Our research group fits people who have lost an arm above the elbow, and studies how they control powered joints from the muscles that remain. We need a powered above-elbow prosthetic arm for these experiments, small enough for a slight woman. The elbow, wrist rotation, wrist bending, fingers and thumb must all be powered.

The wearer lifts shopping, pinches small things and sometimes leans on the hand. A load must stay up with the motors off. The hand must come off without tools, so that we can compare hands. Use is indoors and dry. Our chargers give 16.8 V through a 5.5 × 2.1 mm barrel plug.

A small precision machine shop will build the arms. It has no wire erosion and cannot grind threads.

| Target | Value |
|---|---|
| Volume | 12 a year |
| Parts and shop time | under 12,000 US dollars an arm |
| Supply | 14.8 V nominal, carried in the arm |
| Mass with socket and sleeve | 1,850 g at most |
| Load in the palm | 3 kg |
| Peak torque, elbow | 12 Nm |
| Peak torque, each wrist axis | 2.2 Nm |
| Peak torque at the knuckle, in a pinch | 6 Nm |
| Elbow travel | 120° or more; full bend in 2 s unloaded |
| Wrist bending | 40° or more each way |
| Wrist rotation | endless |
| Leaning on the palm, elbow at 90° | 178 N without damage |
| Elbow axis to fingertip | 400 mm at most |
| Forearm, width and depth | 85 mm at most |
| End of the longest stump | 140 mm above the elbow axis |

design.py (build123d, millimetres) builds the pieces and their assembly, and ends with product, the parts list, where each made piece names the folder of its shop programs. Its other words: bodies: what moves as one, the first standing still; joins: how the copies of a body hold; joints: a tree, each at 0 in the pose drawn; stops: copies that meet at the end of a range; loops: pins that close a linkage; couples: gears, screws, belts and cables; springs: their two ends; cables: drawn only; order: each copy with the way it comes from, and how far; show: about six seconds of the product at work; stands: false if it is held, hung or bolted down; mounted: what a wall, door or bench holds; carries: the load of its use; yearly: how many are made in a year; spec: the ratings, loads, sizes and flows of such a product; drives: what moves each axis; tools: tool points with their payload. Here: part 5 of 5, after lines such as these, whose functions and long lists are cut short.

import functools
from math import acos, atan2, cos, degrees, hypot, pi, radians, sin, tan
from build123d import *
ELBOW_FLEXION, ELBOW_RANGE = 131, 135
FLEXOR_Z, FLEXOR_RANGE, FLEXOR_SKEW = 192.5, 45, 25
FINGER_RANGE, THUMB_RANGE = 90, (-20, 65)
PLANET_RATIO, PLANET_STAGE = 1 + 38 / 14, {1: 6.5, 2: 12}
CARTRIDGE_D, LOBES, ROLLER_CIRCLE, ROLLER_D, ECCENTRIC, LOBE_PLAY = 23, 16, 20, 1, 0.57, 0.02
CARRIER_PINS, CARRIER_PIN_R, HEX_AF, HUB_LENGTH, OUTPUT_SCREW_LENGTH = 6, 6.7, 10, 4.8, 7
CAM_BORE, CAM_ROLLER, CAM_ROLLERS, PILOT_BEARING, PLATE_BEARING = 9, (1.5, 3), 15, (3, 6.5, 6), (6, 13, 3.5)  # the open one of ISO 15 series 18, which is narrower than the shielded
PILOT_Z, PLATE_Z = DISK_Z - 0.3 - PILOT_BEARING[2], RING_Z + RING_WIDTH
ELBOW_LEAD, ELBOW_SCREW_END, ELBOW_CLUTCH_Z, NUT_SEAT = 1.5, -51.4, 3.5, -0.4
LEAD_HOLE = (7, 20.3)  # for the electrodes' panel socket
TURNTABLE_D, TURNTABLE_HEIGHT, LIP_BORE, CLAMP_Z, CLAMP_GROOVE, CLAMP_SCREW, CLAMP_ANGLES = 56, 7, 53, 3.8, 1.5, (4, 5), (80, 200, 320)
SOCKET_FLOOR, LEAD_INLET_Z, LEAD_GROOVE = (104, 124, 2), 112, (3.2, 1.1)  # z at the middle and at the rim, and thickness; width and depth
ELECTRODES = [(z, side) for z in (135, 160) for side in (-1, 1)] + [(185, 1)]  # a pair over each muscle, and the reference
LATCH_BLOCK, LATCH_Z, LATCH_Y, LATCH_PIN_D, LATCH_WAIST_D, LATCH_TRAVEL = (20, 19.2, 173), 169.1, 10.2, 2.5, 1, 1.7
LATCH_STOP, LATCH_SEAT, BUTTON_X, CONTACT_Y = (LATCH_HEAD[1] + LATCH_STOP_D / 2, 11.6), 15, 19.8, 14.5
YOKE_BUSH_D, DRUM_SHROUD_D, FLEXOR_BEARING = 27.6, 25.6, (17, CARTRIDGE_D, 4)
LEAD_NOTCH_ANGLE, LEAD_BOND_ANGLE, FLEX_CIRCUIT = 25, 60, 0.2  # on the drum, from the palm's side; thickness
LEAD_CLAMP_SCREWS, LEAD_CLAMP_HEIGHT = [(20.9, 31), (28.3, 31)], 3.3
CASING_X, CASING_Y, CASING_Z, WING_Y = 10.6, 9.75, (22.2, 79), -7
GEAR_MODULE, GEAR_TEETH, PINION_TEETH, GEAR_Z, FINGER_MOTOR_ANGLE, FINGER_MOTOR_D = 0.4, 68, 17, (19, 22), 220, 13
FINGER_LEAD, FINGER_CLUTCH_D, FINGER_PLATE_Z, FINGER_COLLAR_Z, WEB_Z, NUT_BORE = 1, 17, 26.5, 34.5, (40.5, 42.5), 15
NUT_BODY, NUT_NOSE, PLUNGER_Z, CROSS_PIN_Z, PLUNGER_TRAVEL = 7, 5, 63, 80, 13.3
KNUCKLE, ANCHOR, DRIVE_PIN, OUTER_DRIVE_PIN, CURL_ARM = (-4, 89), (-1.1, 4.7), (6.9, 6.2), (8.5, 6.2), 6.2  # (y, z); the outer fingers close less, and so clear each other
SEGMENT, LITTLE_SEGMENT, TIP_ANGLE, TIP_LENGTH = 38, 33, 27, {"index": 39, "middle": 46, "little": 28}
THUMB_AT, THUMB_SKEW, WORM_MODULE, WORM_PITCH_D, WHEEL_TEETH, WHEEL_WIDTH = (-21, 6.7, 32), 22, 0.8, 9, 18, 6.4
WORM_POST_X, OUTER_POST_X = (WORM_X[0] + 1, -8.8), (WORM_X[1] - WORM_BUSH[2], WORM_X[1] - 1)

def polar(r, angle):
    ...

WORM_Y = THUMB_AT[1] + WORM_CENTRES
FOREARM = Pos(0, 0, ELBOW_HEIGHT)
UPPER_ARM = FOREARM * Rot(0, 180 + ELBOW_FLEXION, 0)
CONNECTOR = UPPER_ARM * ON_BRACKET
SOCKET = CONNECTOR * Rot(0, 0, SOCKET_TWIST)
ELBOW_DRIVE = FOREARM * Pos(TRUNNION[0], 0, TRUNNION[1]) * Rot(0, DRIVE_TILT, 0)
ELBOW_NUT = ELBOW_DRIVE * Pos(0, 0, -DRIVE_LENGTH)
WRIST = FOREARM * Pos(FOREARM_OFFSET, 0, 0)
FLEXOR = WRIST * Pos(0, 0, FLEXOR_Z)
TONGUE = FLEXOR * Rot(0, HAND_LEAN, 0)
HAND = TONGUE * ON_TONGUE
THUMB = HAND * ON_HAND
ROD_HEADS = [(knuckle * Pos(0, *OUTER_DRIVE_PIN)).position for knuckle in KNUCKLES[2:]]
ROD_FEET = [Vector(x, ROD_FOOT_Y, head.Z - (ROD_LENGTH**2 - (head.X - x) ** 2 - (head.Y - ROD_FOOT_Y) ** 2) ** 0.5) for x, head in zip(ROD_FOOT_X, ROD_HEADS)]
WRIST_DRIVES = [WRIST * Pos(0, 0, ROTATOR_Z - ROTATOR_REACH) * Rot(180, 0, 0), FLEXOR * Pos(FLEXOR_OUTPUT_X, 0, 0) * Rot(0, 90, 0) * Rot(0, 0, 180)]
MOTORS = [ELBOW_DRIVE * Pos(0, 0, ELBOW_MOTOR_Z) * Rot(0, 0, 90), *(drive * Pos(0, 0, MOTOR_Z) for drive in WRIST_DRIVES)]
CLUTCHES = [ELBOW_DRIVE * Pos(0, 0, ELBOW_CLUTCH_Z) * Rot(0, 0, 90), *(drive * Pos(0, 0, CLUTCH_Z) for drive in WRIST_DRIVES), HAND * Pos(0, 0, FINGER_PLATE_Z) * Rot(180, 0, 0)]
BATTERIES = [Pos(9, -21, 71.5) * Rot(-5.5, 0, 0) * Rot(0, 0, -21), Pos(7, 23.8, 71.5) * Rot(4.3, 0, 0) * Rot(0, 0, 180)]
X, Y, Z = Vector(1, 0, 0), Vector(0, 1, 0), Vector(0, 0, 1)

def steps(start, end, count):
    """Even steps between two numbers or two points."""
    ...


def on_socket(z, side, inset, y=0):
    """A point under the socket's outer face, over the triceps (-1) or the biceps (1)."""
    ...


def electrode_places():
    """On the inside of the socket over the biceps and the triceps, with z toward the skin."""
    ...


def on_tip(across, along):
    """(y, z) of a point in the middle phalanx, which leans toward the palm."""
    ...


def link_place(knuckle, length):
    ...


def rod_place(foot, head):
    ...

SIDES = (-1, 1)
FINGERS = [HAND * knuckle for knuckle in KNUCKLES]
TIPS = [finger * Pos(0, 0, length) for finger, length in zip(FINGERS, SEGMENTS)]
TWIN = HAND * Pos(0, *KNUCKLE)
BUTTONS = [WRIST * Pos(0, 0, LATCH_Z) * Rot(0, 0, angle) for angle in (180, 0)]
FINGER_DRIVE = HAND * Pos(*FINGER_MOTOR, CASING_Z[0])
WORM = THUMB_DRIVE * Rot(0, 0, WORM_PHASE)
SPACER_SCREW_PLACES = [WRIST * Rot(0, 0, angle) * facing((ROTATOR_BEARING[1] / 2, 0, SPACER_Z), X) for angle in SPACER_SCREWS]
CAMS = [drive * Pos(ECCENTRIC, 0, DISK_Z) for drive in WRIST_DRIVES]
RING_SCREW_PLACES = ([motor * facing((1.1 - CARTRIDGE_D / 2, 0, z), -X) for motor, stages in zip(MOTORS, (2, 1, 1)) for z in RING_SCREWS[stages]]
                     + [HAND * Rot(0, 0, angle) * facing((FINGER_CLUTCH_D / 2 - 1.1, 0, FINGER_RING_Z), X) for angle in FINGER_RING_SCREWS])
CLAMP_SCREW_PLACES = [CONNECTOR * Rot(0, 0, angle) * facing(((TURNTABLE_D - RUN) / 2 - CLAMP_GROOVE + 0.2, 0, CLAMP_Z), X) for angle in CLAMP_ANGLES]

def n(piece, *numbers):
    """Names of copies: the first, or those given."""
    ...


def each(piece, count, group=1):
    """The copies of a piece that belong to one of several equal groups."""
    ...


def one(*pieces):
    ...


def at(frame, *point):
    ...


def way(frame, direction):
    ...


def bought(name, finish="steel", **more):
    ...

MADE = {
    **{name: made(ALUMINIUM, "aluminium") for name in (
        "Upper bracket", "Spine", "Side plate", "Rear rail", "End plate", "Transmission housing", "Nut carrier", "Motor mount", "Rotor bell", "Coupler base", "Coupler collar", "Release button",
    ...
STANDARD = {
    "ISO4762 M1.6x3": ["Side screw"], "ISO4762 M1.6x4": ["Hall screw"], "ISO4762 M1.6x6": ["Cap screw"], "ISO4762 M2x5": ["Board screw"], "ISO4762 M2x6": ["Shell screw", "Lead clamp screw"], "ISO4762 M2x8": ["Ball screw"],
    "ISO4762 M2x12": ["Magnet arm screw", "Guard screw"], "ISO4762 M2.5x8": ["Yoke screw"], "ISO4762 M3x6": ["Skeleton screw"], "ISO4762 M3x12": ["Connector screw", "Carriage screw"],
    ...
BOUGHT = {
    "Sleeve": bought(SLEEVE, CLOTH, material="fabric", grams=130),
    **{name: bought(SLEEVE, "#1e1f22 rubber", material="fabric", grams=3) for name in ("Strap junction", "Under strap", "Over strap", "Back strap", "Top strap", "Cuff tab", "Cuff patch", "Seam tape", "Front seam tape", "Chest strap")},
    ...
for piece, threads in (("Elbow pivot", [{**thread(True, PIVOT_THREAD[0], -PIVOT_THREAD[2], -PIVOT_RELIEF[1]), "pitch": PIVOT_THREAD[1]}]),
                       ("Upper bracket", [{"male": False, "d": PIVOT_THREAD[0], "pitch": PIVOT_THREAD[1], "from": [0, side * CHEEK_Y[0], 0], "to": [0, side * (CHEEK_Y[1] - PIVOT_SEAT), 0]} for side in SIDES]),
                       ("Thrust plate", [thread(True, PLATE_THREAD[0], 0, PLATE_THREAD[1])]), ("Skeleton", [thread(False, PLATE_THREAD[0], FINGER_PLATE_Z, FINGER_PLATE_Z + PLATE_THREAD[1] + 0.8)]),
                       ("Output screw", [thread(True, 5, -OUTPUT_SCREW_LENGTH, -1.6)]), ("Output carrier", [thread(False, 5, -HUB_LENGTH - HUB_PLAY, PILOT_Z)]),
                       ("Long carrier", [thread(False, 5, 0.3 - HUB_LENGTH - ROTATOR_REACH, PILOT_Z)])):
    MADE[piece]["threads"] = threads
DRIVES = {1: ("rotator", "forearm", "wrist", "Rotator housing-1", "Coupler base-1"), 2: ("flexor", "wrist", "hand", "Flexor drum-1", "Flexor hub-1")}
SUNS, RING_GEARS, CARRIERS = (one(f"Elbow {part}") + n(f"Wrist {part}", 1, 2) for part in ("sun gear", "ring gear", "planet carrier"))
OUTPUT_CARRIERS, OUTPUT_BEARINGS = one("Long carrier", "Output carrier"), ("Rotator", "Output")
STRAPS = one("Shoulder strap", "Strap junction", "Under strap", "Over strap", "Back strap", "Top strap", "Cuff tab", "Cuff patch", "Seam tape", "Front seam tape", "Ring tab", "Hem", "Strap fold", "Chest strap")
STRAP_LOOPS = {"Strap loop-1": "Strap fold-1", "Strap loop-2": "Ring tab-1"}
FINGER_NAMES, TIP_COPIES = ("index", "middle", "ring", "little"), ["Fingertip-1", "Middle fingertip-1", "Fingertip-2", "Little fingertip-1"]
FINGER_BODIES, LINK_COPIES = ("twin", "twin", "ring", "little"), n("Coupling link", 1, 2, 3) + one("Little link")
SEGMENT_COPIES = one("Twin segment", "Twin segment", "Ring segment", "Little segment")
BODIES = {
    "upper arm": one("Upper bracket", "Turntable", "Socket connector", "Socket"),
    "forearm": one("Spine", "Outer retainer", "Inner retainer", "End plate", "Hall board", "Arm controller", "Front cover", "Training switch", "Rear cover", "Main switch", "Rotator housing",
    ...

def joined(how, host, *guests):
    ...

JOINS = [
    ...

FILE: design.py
    *(join for k in (1, 2, 3) for join in (
        *joined("press", f"Motor mount-{k}", each("Motor bearing outer", 2, k)), *joined("glue", f"Motor mount-{k}", n("Stator", k)), *joined("glue", f"Rotor bell-{k}", n("Magnet ring", k)),
        *joined("press", f"Motor shaft-{k}", n("Rotor bell", k), each("Motor bearing inner", 2, k), SUNS[k - 1]), *joined("glue", CARRIERS[k - 1], n("Clutch driver", k)))),
    *(join for k, (_, _, _, housing, _) in DRIVES.items() for join in (
        *joined("press", housing, each(f"{OUTPUT_BEARINGS[k - 1]} bearing outer", 2)),
        *joined("press", OUTPUT_CARRIERS[k - 1], each("Output pin", CARRIER_PINS, k), each(f"{OUTPUT_BEARINGS[k - 1]} bearing inner", 2), n("Pilot bearing", k)),
        *joined("press", f"Eccentric shaft-{k}", n("Counterweight", k), n("Plate bearing inner", k), n("Clutch cam", k + 1)), *joined("press", f"Bearing plate-{k}", n("Plate bearing outer", k)))),
    *joined("glue", "Rotator housing-1", "Slip ring stator-1"), *joined("glue", "Slip ring stator-1", "Index switch-1"), *joined("glue", "Coupler base-1", one("Slip ring rotor", "Coupler socket", "Index magnet")),
    *joined("glue", "Coupler collar-1", "Coupler contact-1", each("Latch stop", 4)), *(join for k in (1, 2) for join in joined("press", f"Release button-{k}", each("Latch pin", 2, k))),
    *joined("press", "Tolerance ring-1", one("Output carrier", "Flexor hub")), *joined("press", "Flexor yoke-1", "Yoke bush-1"), *joined("press", "Thrust plate-1", "Shaft bearing outer-2"), *joined("glue", "Carriage-1", "Index magnet-2"),
    *joined("press", "Finger screw-1", "Clutch cam-4", "Shaft bearing inner-2"), *joined("snap", "Finger screw-1", "Gear clip-1"), *joined("glue", "Finger gear-1", each("Gear pin", 4)),
    *joined("glue", "Finger motor shaft-1", "Pinion-1"), *joined("press", "Plunger-1", "Cross pin-1"),
    *joined("press", "Knuckle block-1", "Twin knuckle pin-1", each("Anchor pin", 2)), *joined("press", "Twin segment-1", "Drive pin-1"),
    *(join for k in range(4) for join in (*joined("press", SEGMENT_COPIES[k], n("Tip pin", k + 1)), *joined("press", f"Tip lever-{k + 1}", n("Link pin", k + 1)), *joined("glue", f"Tip lever-{k + 1}", TIP_COPIES[k]))),
    *(join for k in (1, 2) for join in (
        *joined("press", f"Knuckle post-{k}", n("Knuckle pin", k), n("Anchor pin", k + 2)), *joined("glue", f"Ball pin-{k}", SEGMENT_COPIES[k + 1], n("Link ball", k + 2)))),
    *joined("glue", "Finger motor-1", "Motor thermistor-1"), *joined("glue", "Thumb motor-1", "Motor thermistor-2"),
    *joined("press", "Thumb bracket-1", "Thumb pin-1", each("Worm bush", 2)), *joined("press", "Thumb tip-1", each("Thumb insert", 2)),
]


def joint(name, kind, on, moves, frame, axis, span=None, **more):
    return {"name": name, "type": kind, "on": on, "moves": moves, "at": at(frame), "axis": way(frame, axis), **({"range": list(span)} if span else {}), **more}


def loop(first, second, frame, axis=X, **more):
    return {"between": [first, second], "at": at(frame), "axis": way(frame, axis), **more}


JOINTS = [
    joint("elbow", "hinge", "upper arm", "forearm", FOREARM, -Y, (-ELBOW_FLEXION, ELBOW_RANGE - ELBOW_FLEXION)),
    joint("drive swing", "hinge", "forearm", "elbow drive", ELBOW_DRIVE, Y),
    joint("elbow screw", "hinge", "elbow drive", "elbow screw", ELBOW_DRIVE * Pos(0, 0, ELBOW_CLUTCH_Z - 1), Z),
    joint("elbow nut", "slide", "elbow drive", "elbow nut", ELBOW_NUT, -Z, (-29.5, 1)),
    joint("elbow rotor", "hinge", "elbow drive", "elbow rotor", MOTORS[0] * Pos(0, 0, 1.5), Z),
    joint("rotator", "hinge", "forearm", "wrist", WRIST_DRIVES[0] * Pos(0, 0, 4), -Z),
    joint("flexor", "hinge", "wrist", "hand", FLEXOR, -X, (-FLEXOR_RANGE, FLEXOR_RANGE)),
    *(item for k, (name, fixed, *_) in DRIVES.items() for item in (
        joint(f"{name} eccentric", "hinge", fixed, f"{name} eccentric", WRIST_DRIVES[k - 1] * Pos(0, 0, PLATE_Z + 3), -Z),
        joint(f"{name} disk", "hinge", f"{name} eccentric", f"{name} disk", CAMS[k - 1] * Pos(0, 0, 1.3), -Z),
        joint(f"{name} rotor", "hinge", fixed, f"{name} rotor", MOTORS[k] * Pos(0, 0, 1.5), -Z))),
    *(joint(f"button {k}", "slide", "wrist", f"button {k}", BUTTONS[k - 1] * Pos(LATCH_SEAT, 0, 0), -X, (0, LATCH_TRAVEL)) for k in (1, 2)),
    joint("fingers", "hinge", "hand", "twin", TWIN, -X, (0, FINGER_RANGE)),
    joint("plunger", "slide", "hand", "plunger", HAND * Pos(0, 0, PLUNGER_Z), -Z, (0, PLUNGER_TRAVEL)),
    joint("yoke link", "hinge", "plunger", "yoke link", HAND * Pos(0, 0, CROSS_PIN_Z), X),
    joint("finger screw", "hinge", "hand", "finger screw", HAND * Pos(0, 0, FINGER_PLATE_Z + 1), Z),
    joint("finger pinion", "hinge", "hand", "finger pinion", FINGER_DRIVE * Pos(0, 0, 2), Z),
    *(item for k in (2, 3) for name in [FINGER_NAMES[k]] for item in (
        joint(name, "hinge", "hand", name, FINGERS[k], -X),
        joint(f"{name} rod", "ball", "plunger", f"{name} rod", rod_place(ROD_FEET[k - 2], ROD_HEADS[k - 2]), Z, (-15, 15)))),
    *(item for k, name in enumerate(FINGER_NAMES) for item in (
        joint(f"{name} tip", "hinge", FINGER_BODIES[k], f"{name} tip", TIPS[k], -X),
        joint(f"{name} link", "hinge", "hand", f"{name} link", FINGERS[k] * Pos(0, *ANCHOR), -X))),
    joint("thumb", "hinge", "hand", "thumb", THUMB, -Z, THUMB_RANGE),
    joint("worm", "hinge", "hand", "worm", HAND * Pos(sum(WORM_POST_X) / 2, WORM_Y, THUMB_AT[2]), X),
]
LOOPS = [
    loop("elbow nut", "upper arm", ELBOW_NUT, Y),
    loop("yoke link", "twin", TWIN * Pos(0, *DRIVE_PIN)),
    *(loop(f"{FINGER_NAMES[k]} rod", FINGER_NAMES[k], FINGERS[k] * Pos(0, *OUTER_DRIVE_PIN), type="ball") for k in (2, 3)),
    *(loop(f"{name} link", f"{name} tip", TIPS[k] * Pos(0, CURL_ARM, 0)) for k, name in enumerate(FINGER_NAMES)),
]
COUPLES = [
    {"follows": "elbow screw", "drive": "elbow nut", "ratio": 360 / ELBOW_LEAD, "between": ["Elbow screw-1", "Elbow nut-1"], "unit": True},
    {"follows": "elbow rotor", "drive": "elbow screw", "ratio": PLANET_RATIO**2, "between": [SUNS[0], CARRIERS[0]], "unit": True},
    *(item for k, (name, *_) in DRIVES.items() for item in (
        {"follows": f"{name} eccentric", "drive": name, "ratio": -LOBES, "between": [f"Cycloid disk-{k}", f"Output pin-{(k - 1) * CARRIER_PINS + 1}"]},
        {"follows": f"{name} disk", "drive": name, "ratio": LOBES + 1, "between": [f"Cycloid disk-{k}", f"Output pin-{(k - 1) * CARRIER_PINS + 1}"]},
        {"follows": f"{name} rotor", "drive": f"{name} eccentric", "ratio": PLANET_RATIO, "between": [SUNS[k], CARRIERS[k]], "unit": True})),
    {"follows": "finger screw", "drive": "plunger", "ratio": 360 / FINGER_LEAD, "between": ["Finger screw-1", "Finger nut-1"], "unit": True},
    {"follows": "finger pinion", "drive": "finger screw", "ratio": -GEAR_TEETH / PINION_TEETH, "between": ["Pinion-1", "Finger gear-1"]},
    {"follows": "worm", "drive": "thumb", "ratio": -WHEEL_TEETH, "between": ["Worm-1", "Worm wheel-1"]},
]


def put(copies, frame=None, direction=None, travel=40, **more):
    return {"put": [copies] if isinstance(copies, str) else copies, **({"from": way(frame, direction), "travel": travel} if frame else {}), **more}


def unit(name, work, frame=None, direction=None, travel=60, **more):
    """A group is built aside, and then put in."""
    return [{"group": name, "steps": work}, put(f"@{name}", frame, direction, travel, **more)]


def bearing(kind, k):
    return [f"{kind} bearing outer-{k}", f"{kind} bearing inner-{k}"]


def thrust(k):
    return n("Thrust race", k) + n("Thrust balls", k)


def clutch_steps(k, ring):
    return [put(copies, CLUTCHES[k - 1], Z) for copies in (ring, n("Clutch cam", k), each("Clutch roller", 4, k), each("Clutch spring", 2, k))]


def set_screw_steps(*numbers):
    return [put(f"Ring screw-{k}", RING_SCREW_PLACES[k - 1], Z, 15) for k in numbers]


def motor_steps(k):
    """The shaft is pressed through the rear bearing while the mount's bore is still open, with a tube under the inner ring as the anvil. The mount is then held in a collet,
    the shaft's far end stands on the anvil, and the front bearing goes in under a punch that bears on both its rings; the sun gear follows."""
    frame = MOTORS[k - 1]
    return [*clutch_steps(k, f"Clutch ring-{k}"),
            *unit(f"gearbox {k}", [put([RING_GEARS[k - 1], CARRIERS[k - 1]]), put(f"Clutch driver-{k}", frame, -Z)], frame, Z),
            *unit(f"motor {k}", [put(f"Motor mount-{k}"), put(bearing("Motor", 2 * k), frame, Z), put(f"Stator-{k}", frame, Z),
                                 *unit(f"rotor {k}", [put(f"Rotor bell-{k}"), put(f"Magnet ring-{k}", frame, -Z), put(f"Motor shaft-{k}", frame, Z)], frame, Z),
                                 put(bearing("Motor", 2 * k - 1), frame, -Z), put(SUNS[k - 1], frame, -Z)], frame, Z),
            *set_screw_steps(3 * k - 2, 3 * k - 1, 3 * k)]


def wrist_drive_steps(k):
    """The reducer is built in the open and goes into its housing as one: each roller is dropped into a hole that ring, disk and spigot have closed all round."""
    frame, kind, rotator = WRIST_DRIVES[k - 1], OUTPUT_BEARINGS[k - 1], k == 1
    output = [put(OUTPUT_CARRIERS[k - 1]), put(each("Output pin", CARRIER_PINS, k), frame, Z), put(f"Pilot bearing-{k}", frame, Z), put(bearing(kind, 2), frame, -Z),
              *[put(one("Inner spacer", "Outer spacer"), frame, -Z)] * rotator, put(bearing(kind, 1), frame, -Z)]
    reducer = [put(f"Eccentric shaft-{k}"), put(f"Counterweight-{k}", frame, Z), *unit(f"plate {k}", [put(f"Bearing plate-{k}"), put(bearing("Plate", k), frame, -Z)], frame, Z),
               put(f"Cycloid disk-{k}", frame, -Z), *(put(roller, frame, -Z, 15) for roller in each("Cam roller", CAM_ROLLERS, k)), put(f"Cycloid ring-{k}", frame, -Z),
               put(each("Cycloid roller", LOBES + 1, k), frame, -Z, 15), *[put("Ring seat-1", frame, -Z)] * rotator, *unit(f"output {k}", output, frame, -Z)]
    return [put(DRIVES[k][3]), *unit(f"reducer {k}", reducer, frame, -Z if rotator else Z, 70), put(f"Dog screw-{k}", frame, -X, 15),
            *(put(f"Spacer screw-{j}", place, Z, 15) for j, place in enumerate(SPACER_SCREW_PLACES, 1) if rotator), *motor_steps(k + 1)]


def tip_steps(k, side):
    return [*unit(f"{FINGER_NAMES[k]} tip", [put(f"Tip lever-{k + 1}"), put(TIP_COPIES[k], TIPS[k], Vector(0, *on_tip(0, 1)))], TIPS[k], Z),
            put(f"Link pin-{k + 1}", TIPS[k], side * X, 14), put(f"Tip pin-{k + 1}", TIPS[k], side * X, 16)]


def outer_finger_steps(k):
    frame, j = FINGERS[k], k - 1
    return [*unit(FINGER_NAMES[k], [put(f"Knuckle post-{j}"), put(LINK_COPIES[k], frame, Z), put(f"Anchor pin-{k + 1}", frame, X), put(SEGMENT_COPIES[k], frame, Z, 60),
                                    put(f"Knuckle pin-{j}", frame, X), *(put(copy, frame, side * X) for copy, side in zip(each("Side screw", 2, k + 1), SIDES)), *tip_steps(k, 1)], HAND, Y),
            put(each(f"{FINGER_NAMES[k].title()} post screw", 2), HAND, -Y), put(n("Link rod", j) + n("Link ball", j, j + 2), HAND, Y),
            put(f"Ball screw-{j}", HAND, Y), put(f"Ball pin-{j}", frame, X, 20)]

ELBOW_DRIVE_STEPS = [
    put("Transmission housing-1"), *(put(f"Trunnion-{k}", FOREARM, side * Y) for k, side in enumerate(SIDES, 1)), put(bearing("Shaft", 1), ELBOW_DRIVE, Z),
    put(["Thrust washer-1", "Thrust needles-1"], ELBOW_DRIVE, -Z), put("Elbow screw-1", ELBOW_DRIVE, -Z), put(["Thrust washer-2", "Thrust needles-2"], ELBOW_DRIVE, -Z, 60),
    put("Thrust shim-1", ELBOW_DRIVE, -Z, 60), put("Thrust housing-1", ELBOW_DRIVE, -Z, 60), put(each("Thrust screw", 4), ELBOW_DRIVE, -Z),
    *unit("nut", [put("Nut carrier-1"), *(put(f"Nut bush-{k}", FOREARM, side * Y) for k, side in enumerate(SIDES, 1)), put("Elbow nut-1", ELBOW_DRIVE, Z)], ELBOW_DRIVE, -Z), *motor_steps(1)]
FOREARM_STEPS = [
    put("Spine-1"), *(put(each("Spine dowel", 2, k), FOREARM, side * Y) for k, side in enumerate(SIDES, 1)), *unit("elbow drive", ELBOW_DRIVE_STEPS, FOREARM, X),
    *(step for k, side in enumerate(SIDES, 1) for step in (
        *unit(f"side {k}", [put(f"Side plate-{k}"), put(n("Pivot bush", k) + n("Stop ring", k), FOREARM, -side * Y), put(n("Rubber bushing", k), FOREARM, side * Y)], FOREARM, side * Y),
        put(each("Spine screw", 2, k), FOREARM, side * Y),
        put(("Outer retainer-1", "Inner retainer-1")[k - 1], FOREARM, side * Y), put(each("Retainer screw", 2, k), FOREARM, side * Y))),
    put(each("Rear rail", 2), FOREARM, X), put(each("Rail screw", 4), FOREARM, X), put("End plate-1", FOREARM, Z), put(each("End plate screw", 2) + one("Spine end screw"), FOREARM, Z),
    put("Arm controller-1", FOREARM, -X), put(each("Board screw", 2), FOREARM, -X),
    *unit("rotator", wrist_drive_steps(1), FOREARM, Z), put(each("Rotator screw", 3), FOREARM, Z, 60), put("Slip ring stator-1", FOREARM, Z), put("Index switch-1", FOREARM, X),
    put("Rotator cover-1", FOREARM, Z, 70), put("Rotator cover screw-1", FOREARM, Y),
    *unit("coupler base", [put("Coupler base-1"), put("Slip ring rotor-1", FOREARM, -Z), put(one("Coupler socket", "Index magnet"), FOREARM, Z)], FOREARM, Z), put("Output screw-1", FOREARM, Z),
    *unit("front cover", [put("Front cover-1"), *(put(f"Battery-{k}", FOREARM * place, Y, 8) for k, place in enumerate(BATTERIES, 1)), put("Training switch-1", FOREARM, -X)], FOREARM, -X),
    *(put(each("Cover screw", 2, k), FOREARM, side * Y) for k, side in enumerate(SIDES, 1)),
    *unit("rear cover", [put("Rear cover-1"), put("Main switch-1", FOREARM, Y), put("Charging socket-1", FOREARM, X),
                         *(put(copies, FOREARM, -X) for copies in ("Charging nut-1", "Charging fuse-1", "Motor driver-1", each("Board spacer", 2), "Motor driver-2", each("Driver screw", 2)))], FOREARM, X),
    put(each("Rear screw", 2), FOREARM, X), *(put(f"Top screw-{k}", FOREARM, side * Y) for k, side in enumerate(SIDES, 1)),
    *unit("bracket", [put("Upper bracket-1"), *(put(each("Cheek screw", 2, k), FOREARM, side * Y) for k, side in enumerate(SIDES, 1))], FOREARM, -X - Z),
    *(put(n("Elbow pivot", k) + n("Nut pivot", k), FOREARM, side * Y) for k, side in enumerate(SIDES, 1)), put(each("Crank screw", 2), UPPER_ARM, -Z, 15),
    put("Hall board-1", FOREARM, -Z), put(each("Hall screw", 2), FOREARM, -Y),
    *unit("magnet arm", [put("Magnet arm-1"), put("Sensor magnet-1", FOREARM, Y)], FOREARM, -Y), put(each("Magnet arm screw", 2), FOREARM, -Y),
    put("Cable guard-1", FOREARM, Y), put(each("Guard screw", 2), FOREARM, Y),
    put("Turntable-1", CONNECTOR, Z), put(each("Connector screw", 4), CONNECTOR, Z), put("Electrode socket-1", CONNECTOR, Z)]
THUMB_STEPS = [
    put("Thumb bracket-1"), *(put(f"Worm bush-{k}", path=[way(HAND, side * 4 * X), way(HAND, 20 * Y)]) for k, side in enumerate(SIDES, 1)), put("Worm-1", HAND, Y), put("Worm shaft-1", HAND, -X),
    put(one("Thumb motor", "Thumb motor shaft"), HAND, X), put("Saddle screw-1", HAND, Z), put("Motor thermistor-2", HAND, -Y, 15), put("Worm screw-1", WORM, X, 15),
    *unit("thumb wheel", [put("Worm wheel-1"), put("Thumb plate-1", THUMB, Z)], THUMB, -Y), put("Thumb pin-1", THUMB, Z), put("Hall board-2", THUMB, -Z), put(each("Hall screw", 2, 2), THUMB, -Z),
    *unit("thumb tip", [put("Thumb tip-1"), put(each("Thumb insert", 2), THUMB, -Z)], THUMB, Z), put(each("Thumb tip screw", 2), THUMB, -Z),
    *unit("brace", [put("Thumb brace-1"), put("Sensor magnet-2", THUMB, Z)], THUMB, -Z), put(each("Thumb screw", 2), THUMB, Z)]
PALM_STEPS = [
    put("Skeleton-1"), put(thrust(1), HAND, -Z), put("Finger screw-1", HAND, -Z, 60), put(thrust(2), HAND, -Z),
    *unit("thrust plate", [put("Thrust plate-1"), put(bearing("Shaft", 2), HAND, -Z)], HAND, -Z), *clutch_steps(4, "Finger clutch ring-1"), *set_screw_steps(10, 11),
    put(one("Finger motor", "Finger motor shaft"), HAND, -Z, 60), put("Motor set screw-1", HAND, -Y), put("Motor thermistor-1", HAND, -Y, 15), put("Pinion-1", HAND, -Z),
    *unit("finger gear", [put("Finger gear-1"), put(each("Gear pin", 4), HAND, Z)], HAND, -Z), put("Gear clip-1", HAND, -X, 4.3),
    *unit("plunger", [put("Plunger-1"), put("Finger nut-1", HAND, -Z), put("Carriage-1", HAND, X), put("Carriage screw-1", HAND, X), put("Index magnet-2", HAND, -Y),
                      put("Yoke link-1", HAND, Y), put("Cross pin-1", HAND, -X)], HAND, Z),
    *unit("twin finger", [put("Knuckle block-1"), *(step for k, side in enumerate(SIDES) for step in (put(LINK_COPIES[k], TWIN, Z), put(f"Anchor pin-{k + 1}", TWIN, side * X, 15))),
                          put("Twin segment-1", link_place(TWIN, SEGMENT), X, 60), put("Twin knuckle pin-1", TWIN, -X),
                          *(put(each("Side screw", 2, k), TWIN, side * X) for k, side in enumerate(SIDES, 1)), *tip_steps(0, -1), *tip_steps(1, 1)], HAND, -Y),
    put(each("Block screw", 2), HAND, -Y), put("Drive pin-1", HAND, -X), *outer_finger_steps(2), *outer_finger_steps(3),
    *unit("thumb", THUMB_STEPS, HAND, Y), put(each("Bracket screw", 2), HAND, Y), put("Hand controller-1", HAND, -Y), put(each("Board screw", 2, 2), HAND, -Y)]
HAND_STEPS = [
    *wrist_drive_steps(2), *unit("yoke", [put("Flexor yoke-1"), put("Yoke bush-1", FLEXOR, X)], FLEXOR, X),
    put("Tolerance ring-1", FLEXOR, -X), put("Flexor hub-1", FLEXOR, -X), put("Output screw-2", FLEXOR, -X), put(each("Yoke screw", 2), FLEXOR, -X),
    put("Motor cap-1", FLEXOR, X), put(each("Cap screw", 2), FLEXOR, X),
    *unit("collar", [put("Coupler collar-1"), put("Coupler contact-1", WRIST, -Z),
                     *(step for k, place in enumerate(BUTTONS, 1) for step in (put(each("Latch spring", 2, k), place, X),
                                                                               *unit(f"button {k}", [put(f"Release button-{k}"), put(each("Latch pin", 2, k), place, -X)], place, X))),
                     put(each("Latch stop", 4), WRIST, Z)], WRIST, -Z),
    put(each("Foot screw", 4), WRIST, -Z), put("Tongue-1", TONGUE, -Y), put(each("Tongue screw", 2), TONGUE, -Y), *unit("palm", PALM_STEPS, HAND, Y), put(each("Skeleton screw", 3), HAND, -Y),
    put("Lead clamp-1", HAND, -Y), put(each("Lead clamp screw", 2), HAND, -Y),
    put("Back cover-1", HAND, -Y), put(n("Shell screw", 1, 2), HAND, -Y), put("Shell screw-3", HAND, -X), put("Palm cover-1", HAND, Y), put(n("Shell screw", 4, 5), HAND, Y)]
ORDER = [
    *unit("hand", HAND_STEPS),
    *unit("forearm", FOREARM_STEPS, WRIST, -Z, aside={copy: way(place, -X * LATCH_TRAVEL) for k, place in enumerate(BUTTONS, 1) for copy in BODIES[f"button {k}"]}),
    *unit("socket", [put("Socket-1"), put("Socket connector-1", SOCKET, -Z),
                     *(put(f"Electrode-{k}", path=[way(SOCKET * place, 15 * Z), way(SOCKET, 150 * Z)]) for k, place in enumerate(electrode_places(), 1)), put(one("Long tape", "Short tape"), SOCKET, -Y)], SOCKET, Z),
    *(put(f"Clamp screw-{k}", place, Z, 8) for k, place in enumerate(CLAMP_SCREW_PLACES, 1)),
    put(["Sleeve-1", "Strap ring-1", *STRAPS, *STRAP_LOOPS], SOCKET, Z, 200)]


def cable(d, finish, *runs):
    """A cable through runs of (body, frame, points), bent evenly from one point to the next."""
    bodies, points = zip(*((body, (frame * Pos(*p)).position) for body, frame, *run in runs for p in run))
    legs = [b - a for a, b in zip(points, points[1:])]
    ways = [legs[0], *(a.normalized() * b.length + b.normalized() * a.length for a, b in zip(legs, legs[1:])), legs[-1]]
    return {"d": d, "finish": finish, "through": [[body, [round(v, 2) for v in point], [round(v, 3) for v in w.normalized()]] for body, point, w in zip(bodies, points, ways)]}


def electrode_lead(z, side):
    """From a dome's stud down the groove outside the socket, and in under the floor to the plug, with a loop that lets the plug come out through the connector."""
    y = {135: 0, 160: -1, 185: 1}[z]
    groove = [on_socket(height, side, 0.55, y) for height in steps(z - 3, LEAD_INLET_Z + 3, 4)]
    return cable(0.8, GREY, ("upper arm", SOCKET, on_socket(z, side, 0.9, y), *groove, on_socket(LEAD_INLET_Z - 1, side, 1, y), on_socket(LEAD_INLET_Z - 6, side, 6, y),
                             (side * 30, y - 15, 72), (side * 14, y - 20, 50), (side * 6, y - 8, 62), (side * 5, y + 5, 84)),
                 ("upper arm", CONNECTOR, *((LEAD_HOLE[0] + side, LEAD_HOLE[1] + y, TURNTABLE_HEIGHT + z) for z in (55, 35, 26))))


def flexor_lead(layer, start, end):
    """One of the three flexible circuits that cross the flexor on top of each other. From the end of their bond on the drum to the clamp in the hand they lie free
    in a bow of 35 mm, whose ends are 21, 20 and 29 mm apart over the flexor's range, and which bends no tighter than 3.5 mm."""
    rise, (left, z), (right, _) = (layer + 0.5) * FLEX_CIRCUIT, *LEAD_CLAMP_SCREWS
    bonded = [(16.4, *polar(DRUM_SHROUD_D / 2 + rise, LEAD_BOND_ANGLE - back)) for back in (16, 0)]
    bow = [(16.4, 2.5, 13.5, 65), (16.5, -2, 15, 65), (16.8, -5.8, 17.8, 30), (17.4, -6.2, 22.1, -25), (18.2, -2.8, 24.8, -70), (19.1, 2, 25.9, -65), (19.8, 5.3, 28.3, -30)]  # x, y, z, and the way in which the layers lie
    free = [Vector(x, y, height) + Vector(0, *polar(rise, angle)) for x, y, height, angle in bow]
    clamped = [((left + right) / 2, -CASING_Y - rise, z + along) for along in (-1.8, 1.8)]
    return cable(FLEX_CIRCUIT, "#b5722a plastic", ("wrist", FLEXOR, *start, *bonded, *map(tuple, free[:3])), ("hand", FLEXOR, *map(tuple, free[3:])), ("hand", HAND, *clamped, *end))


# Supply. Leads of several cores are flat cables, given by their thickness. Those that lead to a cover have a loop, so that it is plugged while open.
# The slip ring's rotor is soldered to the socket beside it, and these short leads are left out
# 14.8 V, 5 A: two 7.4 V packs in series -> push-on blades of the main switch, which cuts all drives -> 5 A fuse on the arm controller -> four-core bus (plus, minus, CAN high, CAN low)
#   -> elbow driver -> rotator driver, each with a socket in and a socket on -> slip ring -> coupler contacts -> flexible circuit round the flexor and through the lead clamp -> hand controller.
# 16.8 V, 0.9 A: an outside charger -> charging socket -> resettable fuse -> main switch, only when it is off -> packs. The arm controller reads the packs' voltage, and warns by the lamp.
# 3.3 V, 2 A: a step-down converter on each of these four boards, for its processor, all Hall sensors, the electrode amplifiers and the lamp of the training switch.
# Elbow motor, 4 A: bridge on Motor driver-1. Rotator motor, 4.5 A: bridge on Motor driver-2. Flexor motor, 4.5 A: bridge on the hand controller. Three cores each, and a shunt under each bridge.
#   Their plugs have three ways and those of the bus four, so that neither goes into the other's socket.
# Finger motor, 2 A, and thumb motor, 0.3 A: a driver chip with current sensing each on the hand controller, three cores. No drive has a brake or a fan.
# Every motor has three Hall sensors (five cores) to its bridge's board, and a thermistor (a sixth), which cuts its current: at 100 deg C in the three large ones,
#   and at a temperature to be found by test on the finger and thumb motors, whose thermistors' short leads join the sensors' cable and are left out.
# The muscle signals call one movement at a time, so no more than 4.7 A passes the fuse, the slip ring and the coupler.
# Elbow angle: Hall board-1 to the arm controller. Thumb angle: Hall board-2 to the hand controller. Four cores each (3.3 V, minus, clock, data).
# Rotator, flexor and fingers count their motors' Hall steps, and keep the count while off, as the clutches hold them. The rotator's zero is the index switch (three cores to Motor driver-2),
#   the fingers' a Hall switch under the hand controller; the flexor finds a stop at 1 A, and again whenever it has slipped.
# Four electrodes, the reference electrode and the training switch: inputs of the arm controller.
RED, DARK, GREY = "red rubber", "black rubber", "grey rubber"
CABLES = [
    cable(1.3, RED, ("forearm", FOREARM, (-1, -13.5, 100.6), (-4.5, -10.5, 102.8), (-8, -3, 103.3), (-8, 8, 103.3), (-6, 15, 103.3), (-4, 19.5, 100.6))),  # pack to pack
    cable(1.3, RED, ("forearm", FOREARM, (16, -16.4, 82), (15.7, -12.3, 85), (13.3, -10.6, 93.1), (18.9, -11.1, 101.1), (27, -4, 101.5), (35, -0.4, 102.6), (39.5, 2, 103.7), (41.9, 5.2, 103.3), (42.5, 8.5, 102.5))),  # plus to the main switch
    cable(1.3, RED, ("forearm", FOREARM, (42.5, 8.5, 106.5), (42, 4.5, 106.8), (39.5, 0.5, 106.4), (36.5, -2, 102.5), (32.5, 0, 95), (27, 8, 90), (20, 11, 93), (11, 10.9, 99), (3.4, 13.9, 96), (-2.5, 15.6, 91.3),
                     (-6.8, 14.5, 90.1), (-8.2, 13.1, 90))),  # main switch to the arm controller
    cable(1.3, DARK, ("forearm", FOREARM, (4, 17.8, 77), (7, 14.5, 76), (18.2, 13, 74.4), (23.5, 13, 80), (20.2, 13.5, 86.5), (8, 14.8, 88), (-3.1, 15.8, 88), (-6.8, 14.5, 88), (-8.2, 13.1, 88))),  # minus to the arm controller
    cable(0.8, RED, ("forearm", FOREARM, (42.5, 8.5, 98.5), (42.3, 3, 98.3), (39, -1, 98), (34, 0, 91), (28, 8, 82), (26.5, 16, 76), (28, 23, 72), (33, 26.5, 69.5), (34.8, 27, 66.5))),  # main switch to the charging fuse
    cable(0.8, RED, ("forearm", FOREARM, (34.8, 27, 57.5), (33.5, 27.2, 55.7), (29.4, 27.5, 53.5), (27.5, 27.6, 50.3))),  # charging fuse to its socket
    cable(0.8, DARK, ("forearm", FOREARM, (25.2, 27.6, 50.3), (24.5, 28, 60), (24.1, 29, 80), (26.8, 26.1, 89), (28.6, 21, 86.9), (26, 21, 76), (22, 22, 73))),  # charging socket to minus
    cable(1.3, DARK, ("forearm", FOREARM, (-8.2, -7.9, 85.6), (-6.7, -9.3, 84.1), (-3.1, -9.4, 81.2), (4.1, -7.6, 78.9), (9.2, -7.5, 84.1), (11.7, -7.5, 93.2), (16.9, -7.5, 96.5), (22.7, -7.5, 93.4), (24, -7, 81), (28.9, -6, 70.9),
                      (35.8, -5.5, 66.6), (41.3, -5.5, 67.7), (44.4, -5.5, 71))),  # bus to the elbow driver
    cable(1.3, DARK, ("forearm", FOREARM, (44.4, -5.5, 95), (44.5, -5.7, 100.4), (42.2, 0, 105.8), (39.9, 5.7, 100.4), (40, 5.5, 95))),  # bus on to the rotator driver
    cable(1.3, DARK, ("forearm", FOREARM, (40, 5.5, 71), (38.6, 5.5, 69.3), (35.2, 5.5, 67.3), (27.8, 5.5, 69.5), (20.2, 5, 74.2), (12, 4.5, 79), (11, 4.5, 88), (18, 4.5, 94), (27, 4.7, 97), (30.3, 4.7, 104),
                      (30.3, 4.7, 112), (29.6, 5.8, 122), (29, 6.1, 140), (27.6, 5.7, 156))),  # bus on to the slip ring
    flexor_lead(2, [(0, 14.5, -23.2), (0, 14.5, -17.5), (1.5, 14.4, -15.5), (6, 12, -15.4), (12, 7.5, -15.5), (15.8, 5.4, -15.3), (16.4, 5.3, -13),  # bus to the hand
                    *((16.4, *polar(DRUM_SHROUD_D / 2 + 0.3, angle)) for angle in range(-55, 30, 16))], [(24.2, -11, 35), (22.3, -12.6, 36.6), (19.9, -13.3, 36.9), (19.2, -13.3, 38)]),
    cable(1.3, DARK, ("elbow drive", ELBOW_DRIVE, (1, 8.8, 25.3), (1.1, 11.7, 25.6), (1.4, 14.6, 27), (2.5, 16.6, 30.6)),  # elbow motor
          ("forearm", FOREARM, (45.5, 16.5, 56.3), (47.3, 16.4, 60.3), (46.3, 14.7, 64.7), (44.6, 11.2, 67.7), (44.4, 7.8, 71))),
    cable(0.6, GREY, ("elbow drive", ELBOW_DRIVE, (-2, 8.6, 25.2), (-2, 12.9, 25.3), (-2, 14.7, 27), (-1, 14.6, 32)),  # its sensors
          ("forearm", FOREARM, (44, 18, 57.2), (47.8, 18.5, 60.1), (45.2, 17.5, 66.1), (45.9, 12.9, 73), (46.4, 12.3, 89.7), (46.2, 11.5, 96.3), (44.7, 7.6, 96.4), (44.2, 6.3, 95))),
    cable(1.3, DARK, ("forearm", FOREARM, (19.2, 5, 119.6), (23.3, 5.5, 119.3), (26.8, 5.7, 117.3), (28.6, 5.7, 112), (28.3, 5.5, 105), (26.1, 1.4, 97.8), (18.1, -1.3, 93.1), (14.4, -2.2, 84.7), (21.5, -2, 79.8), (27.2, -2.2, 84.1),  # rotator motor
                      (29.5, -4.7, 97.3), (34.8, -6.9, 99.5), (39, -7.7, 96.6), (40, -7.8, 95))),
    cable(0.6, GREY, ("forearm", FOREARM, (20.4, 2.2, 119.6), (25, 2.2, 119.6), (27.5, 2.3, 117), (28, 2.5, 106), (23, 1, 100), (9, 0, 94), (7, -1, 80), (16, -3, 73), (30, -9, 73), (35.9, -8, 68.3),  # its sensors
                      (39.1, -6.6, 69.6), (39.8, -6.3, 71))),
    cable(0.6, GREY, ("forearm", FOREARM, (30.6, 6.8, 157.7), (30.9, 6.9, 135), (31.2, 6.8, 120), (31.5, 6, 111), (31.6, 4, 104), (23, -1, 102), (7, -3, 97), (5, -4, 80), (15, -9, 71.5), (29, -12, 71),  # index switch
                      (35.9, -13, 68.2), (39, -14, 69.5), (39.8, -14.2, 71))),
    flexor_lead(1, [(13, *polar(r, angle)) for r, angle in ((8.8, 22), (11.8, 23))] + [(14.5, *polar(13.1, 32))],  # flexor motor
                [(25.8, -10.6, 35), (29, -10.7, 36.8), (35.2, -10.8, 41), (38.1, -11.4, 52.8), (36.5, -12.8, 57.8), (33.5, -13.3, 60)]),
    flexor_lead(0, [(13, *polar(r, angle)) for r, angle in ((8.8, 30), (11.8, 29))] + [(14.8, *polar(12.9, 36))],  # its sensors
                [(26.2, -10.1, 34.6), (30, -10.1, 36.2), (35.7, -10.2, 40), (36.8, -11.7, 46.6), (35, -12.8, 48.9), (33.2, -13.1, 49.3)]),
    cable(1, DARK, ("hand", HAND, (-13, -10.9, 66.3), (-9.6, -12.2, 67.4), (-5.6, -13.5, 65.4), (-4.3, -13.3, 59.9))),  # finger motor
    cable(0.6, GREY, ("hand", HAND, (-14.5, -12, 66.3), (-13.5, -12.7, 68.6), (-6, -16, 69), (-0.6, -16, 68.4), (0.6, -14, 68.3))),  # its sensors
    cable(1, DARK, ("hand", HAND, (32.6, WORM_Y, 33), (33.7, 16.1, 33.2), (32.8, 11.5, 33.2), (24, 6.5, 32.5), (20.8, -3.5, 34.6), (20.3, -10.5, 34.9), (19.8, -14.5, 35.3), (17.5, -16.5, 38), (7, -15.5, 39), (2, -13.3, 38.8))),  # thumb motor
    cable(0.6, GREY, ("hand", HAND, (32.6, WORM_Y, 31.3), (33.5, 15, 31.5), (32, 12, 31.5), (25.5, 6, 31.5), (22, -3.5, 34.2), (21.5, -10.5, 34.6), (21, -15.3, 35.5), (14, -17, 42), (1, -17, 50),  # its sensors
                      (-2.2, -15.8, 52), (-2.9, -14, 52.5))),
    cable(1, GREY, ("forearm", FOREARM, (10, -24.6, 10), (8.6, -25.9, 32.3), (9.3, -26.2, 36.9), (11.1, -22.1, 41.4), (10.3, -17.1, 41.4), (1.2, -11.3, 44.5), (-7.5, -9.5, 68), (-8.8, -7, 74.6))),  # elbow angle
    cable(1, GREY, ("hand", THUMB, (-14, 2.5, -8.6)), ("hand", HAND, (-28.2, 2.1, 20.3), (-27, -0.8, 22), (-22.5, -3.5, 32.5), (-19, -4, 63), (-16.5, -7, 67), (-2.5, -17, 72), (12.1, -14.5, 70.5), (14.4, -14, 69.8))),  # thumb angle
    cable(1, GREY, ("forearm", FOREARM, (-6.9, 7, 57), (-2, 8, 56), (7, 9.5, 55), (11, 10, 62), (10.5, 10, 72), (5, 11.5, 79), (-2.5, 15.4, 79.5), (-7, 14.3, 79.2), (-8.8, 12, 79.1))),  # training switch and its lamp
    cable(0.8, DARK, ("forearm", FOREARM, (-6.9, 8.5, 56), (-2, 9.3, 55), (7.5, 10.7, 54), (12, 11.2, 62), (11.5, 11.2, 72.5), (5.5, 12, 80.2), (-2.5, 15, 80.7), (-6.5, 14.3, 80.4), (-8.8, 12, 80.3))),  # their minus
    cable(1.6, GREY, ("upper arm", CONNECTOR, (*LEAD_HOLE, TURNTABLE_HEIGHT - 4.5)), ("upper arm", UPPER_ARM, (-15.5, 19.4, 18.5), (-15.5, 22.2, 13.3), (-15.9, 23.2, 9.2), (-14.6, 24.6, 5), (-11.7, 25.2, 2.7)),  # electrodes, in a loop round the elbow pivot
          ("forearm", FOREARM, (1.4, 24.7, 2.8), (-2.1, 24.5, 10.9), (-7, 24.5, 20.8), (-4.5, 20.5, 39.5), (-4, 19, 43), (-8.6, 13, 69), (-8.8, 12, 71))),
    *(electrode_lead(z, side) for z, side in ELECTRODES),
]

product = {
    "name": "Powered above-elbow prosthetic",
    "yearly": 12,
    "pieces": {**{name: {"folder": name.lower().replace(" ", "_"), **piece} for name, piece in MADE.items()},
               **{name: bought(size, "stainless steel") for size, names in STANDARD.items() for name in names}, **BOUGHT},
    "bodies": BODIES,
    "joins": JOINS,
    "joints": JOINTS,
    "loops": LOOPS,
    "couples": COUPLES,
    "stops": [{"joint": "flexor", "at": side * FLEXOR_RANGE, "between": ["Flexor yoke-1", "Flexor drum-1"]} for side in SIDES]
    + [{"joint": "elbow", "at": flexion - ELBOW_FLEXION, "between": ["Upper bracket-1", "Side plate-1"]} for flexion in (0, ELBOW_RANGE)]
    + [{"joint": f"button {k}", "at": end, "between": [f"Latch pin-{2 * k}", f"Latch stop-{2 * k}"]} for k in (1, 2) for end in (0, LATCH_TRAVEL)],
    "springs": [{"copy": f"Latch spring-{2 * k + j}", "from": ["wrist", at(place, LATCH_SEAT, side * LATCH_Y, 0)], "to": [f"button {k + 1}", at(place, BUTTON_X, side * LATCH_Y, 0)]}
                for k, place in enumerate(BUTTONS) for j, side in enumerate(SIDES, 1)],
    # Roller clutches and the thumb's worm hold the load without current, so no drive has a brake.
    # Elbow: 60 mNm at 4 A x 13.8 x 0.72 on a lead of 1.5 at 86% pushes 2150 N, on a lever of 7.3 (straight), 16 (at 50 degrees) and 5.6 mm (fully bent). The driver sets the current
    # by the angle, so that the peak is 12 Nm all along; the rated 6 Nm takes 2 A at the most. The stroke is 271 turns of the motor, 1.7 s without load.
    # A curl with 3 kg warms the stator by about 4 K; the motors are not meant to run without a pause, and their thermistors see to it.
    # Wrists: 67.5 mNm at 4.5 A x 59.4 x 0.61; they move 1.2 kg in the palm at their rating, and their clutches hold the 3 kg. Fingers: 650 N on a lever of 9.3 mm, which pinches with 70 to 80 N.
    "drives": [{"joint": "elbow", "by": ["Stator-1", "Magnet ring-1"], "rated": 6, "peak": 12, "speed": 78},
               {"joint": "rotator", "by": ["Stator-2", "Magnet ring-2"], "rated": 1, "peak": 2.45, "speed": 500},
               {"joint": "flexor", "by": ["Stator-3", "Magnet ring-3"], "rated": 1, "peak": 2.45, "speed": 450},
               {"joint": "fingers", "by": ["Finger motor-1", "Finger motor shaft-1"], "rated": 2.4, "peak": 6, "speed": 180},
               {"joint": "thumb", "by": ["Thumb motor-1", "Thumb motor shaft-1"], "rated": 0.5, "peak": 0.7, "speed": 100}],
    "tools": [{"on": "Palm cover-1", "at": at(HAND, 5, 30, 60), "payload_kg": 3}],
    "carries": [{"on": ["Skeleton-1"], "newtons": 30}],
    "cables": CABLES,
    "order": ORDER,
    "spec": {"grams": 1850, "volts": 14.8, "loads": [{"joint": "elbow", "newton_metres": 12}, {"joint": "rotator", "newton_metres": 2.2}, {"joint": "flexor", "newton_metres": 2.2},
                                                    {"joint": "fingers", "newton_metres": 6}]},
    "show": [{"move": {"elbow": -60, "rotator": -60, "thumb": THUMB_RANGE[0]}, "seconds": 1.3}, {"move": {"flexor": -25, "thumb": THUMB_RANGE[1]}, "seconds": 0.9}, {"move": {"fingers": 63}, "seconds": 0.5},
             {"move": {"elbow": -15, "flexor": 30}, "seconds": 1.1}, {"move": {"rotator": 120}, "seconds": 0.8}, {"move": {"rotator": 0, "flexor": 0}, "seconds": 0.8},
             {"move": {"elbow": 0, "fingers": 0, "thumb": 0}, "seconds": 0.8}],
    "stands": False,
    "mounted": ["Socket-1"],
}
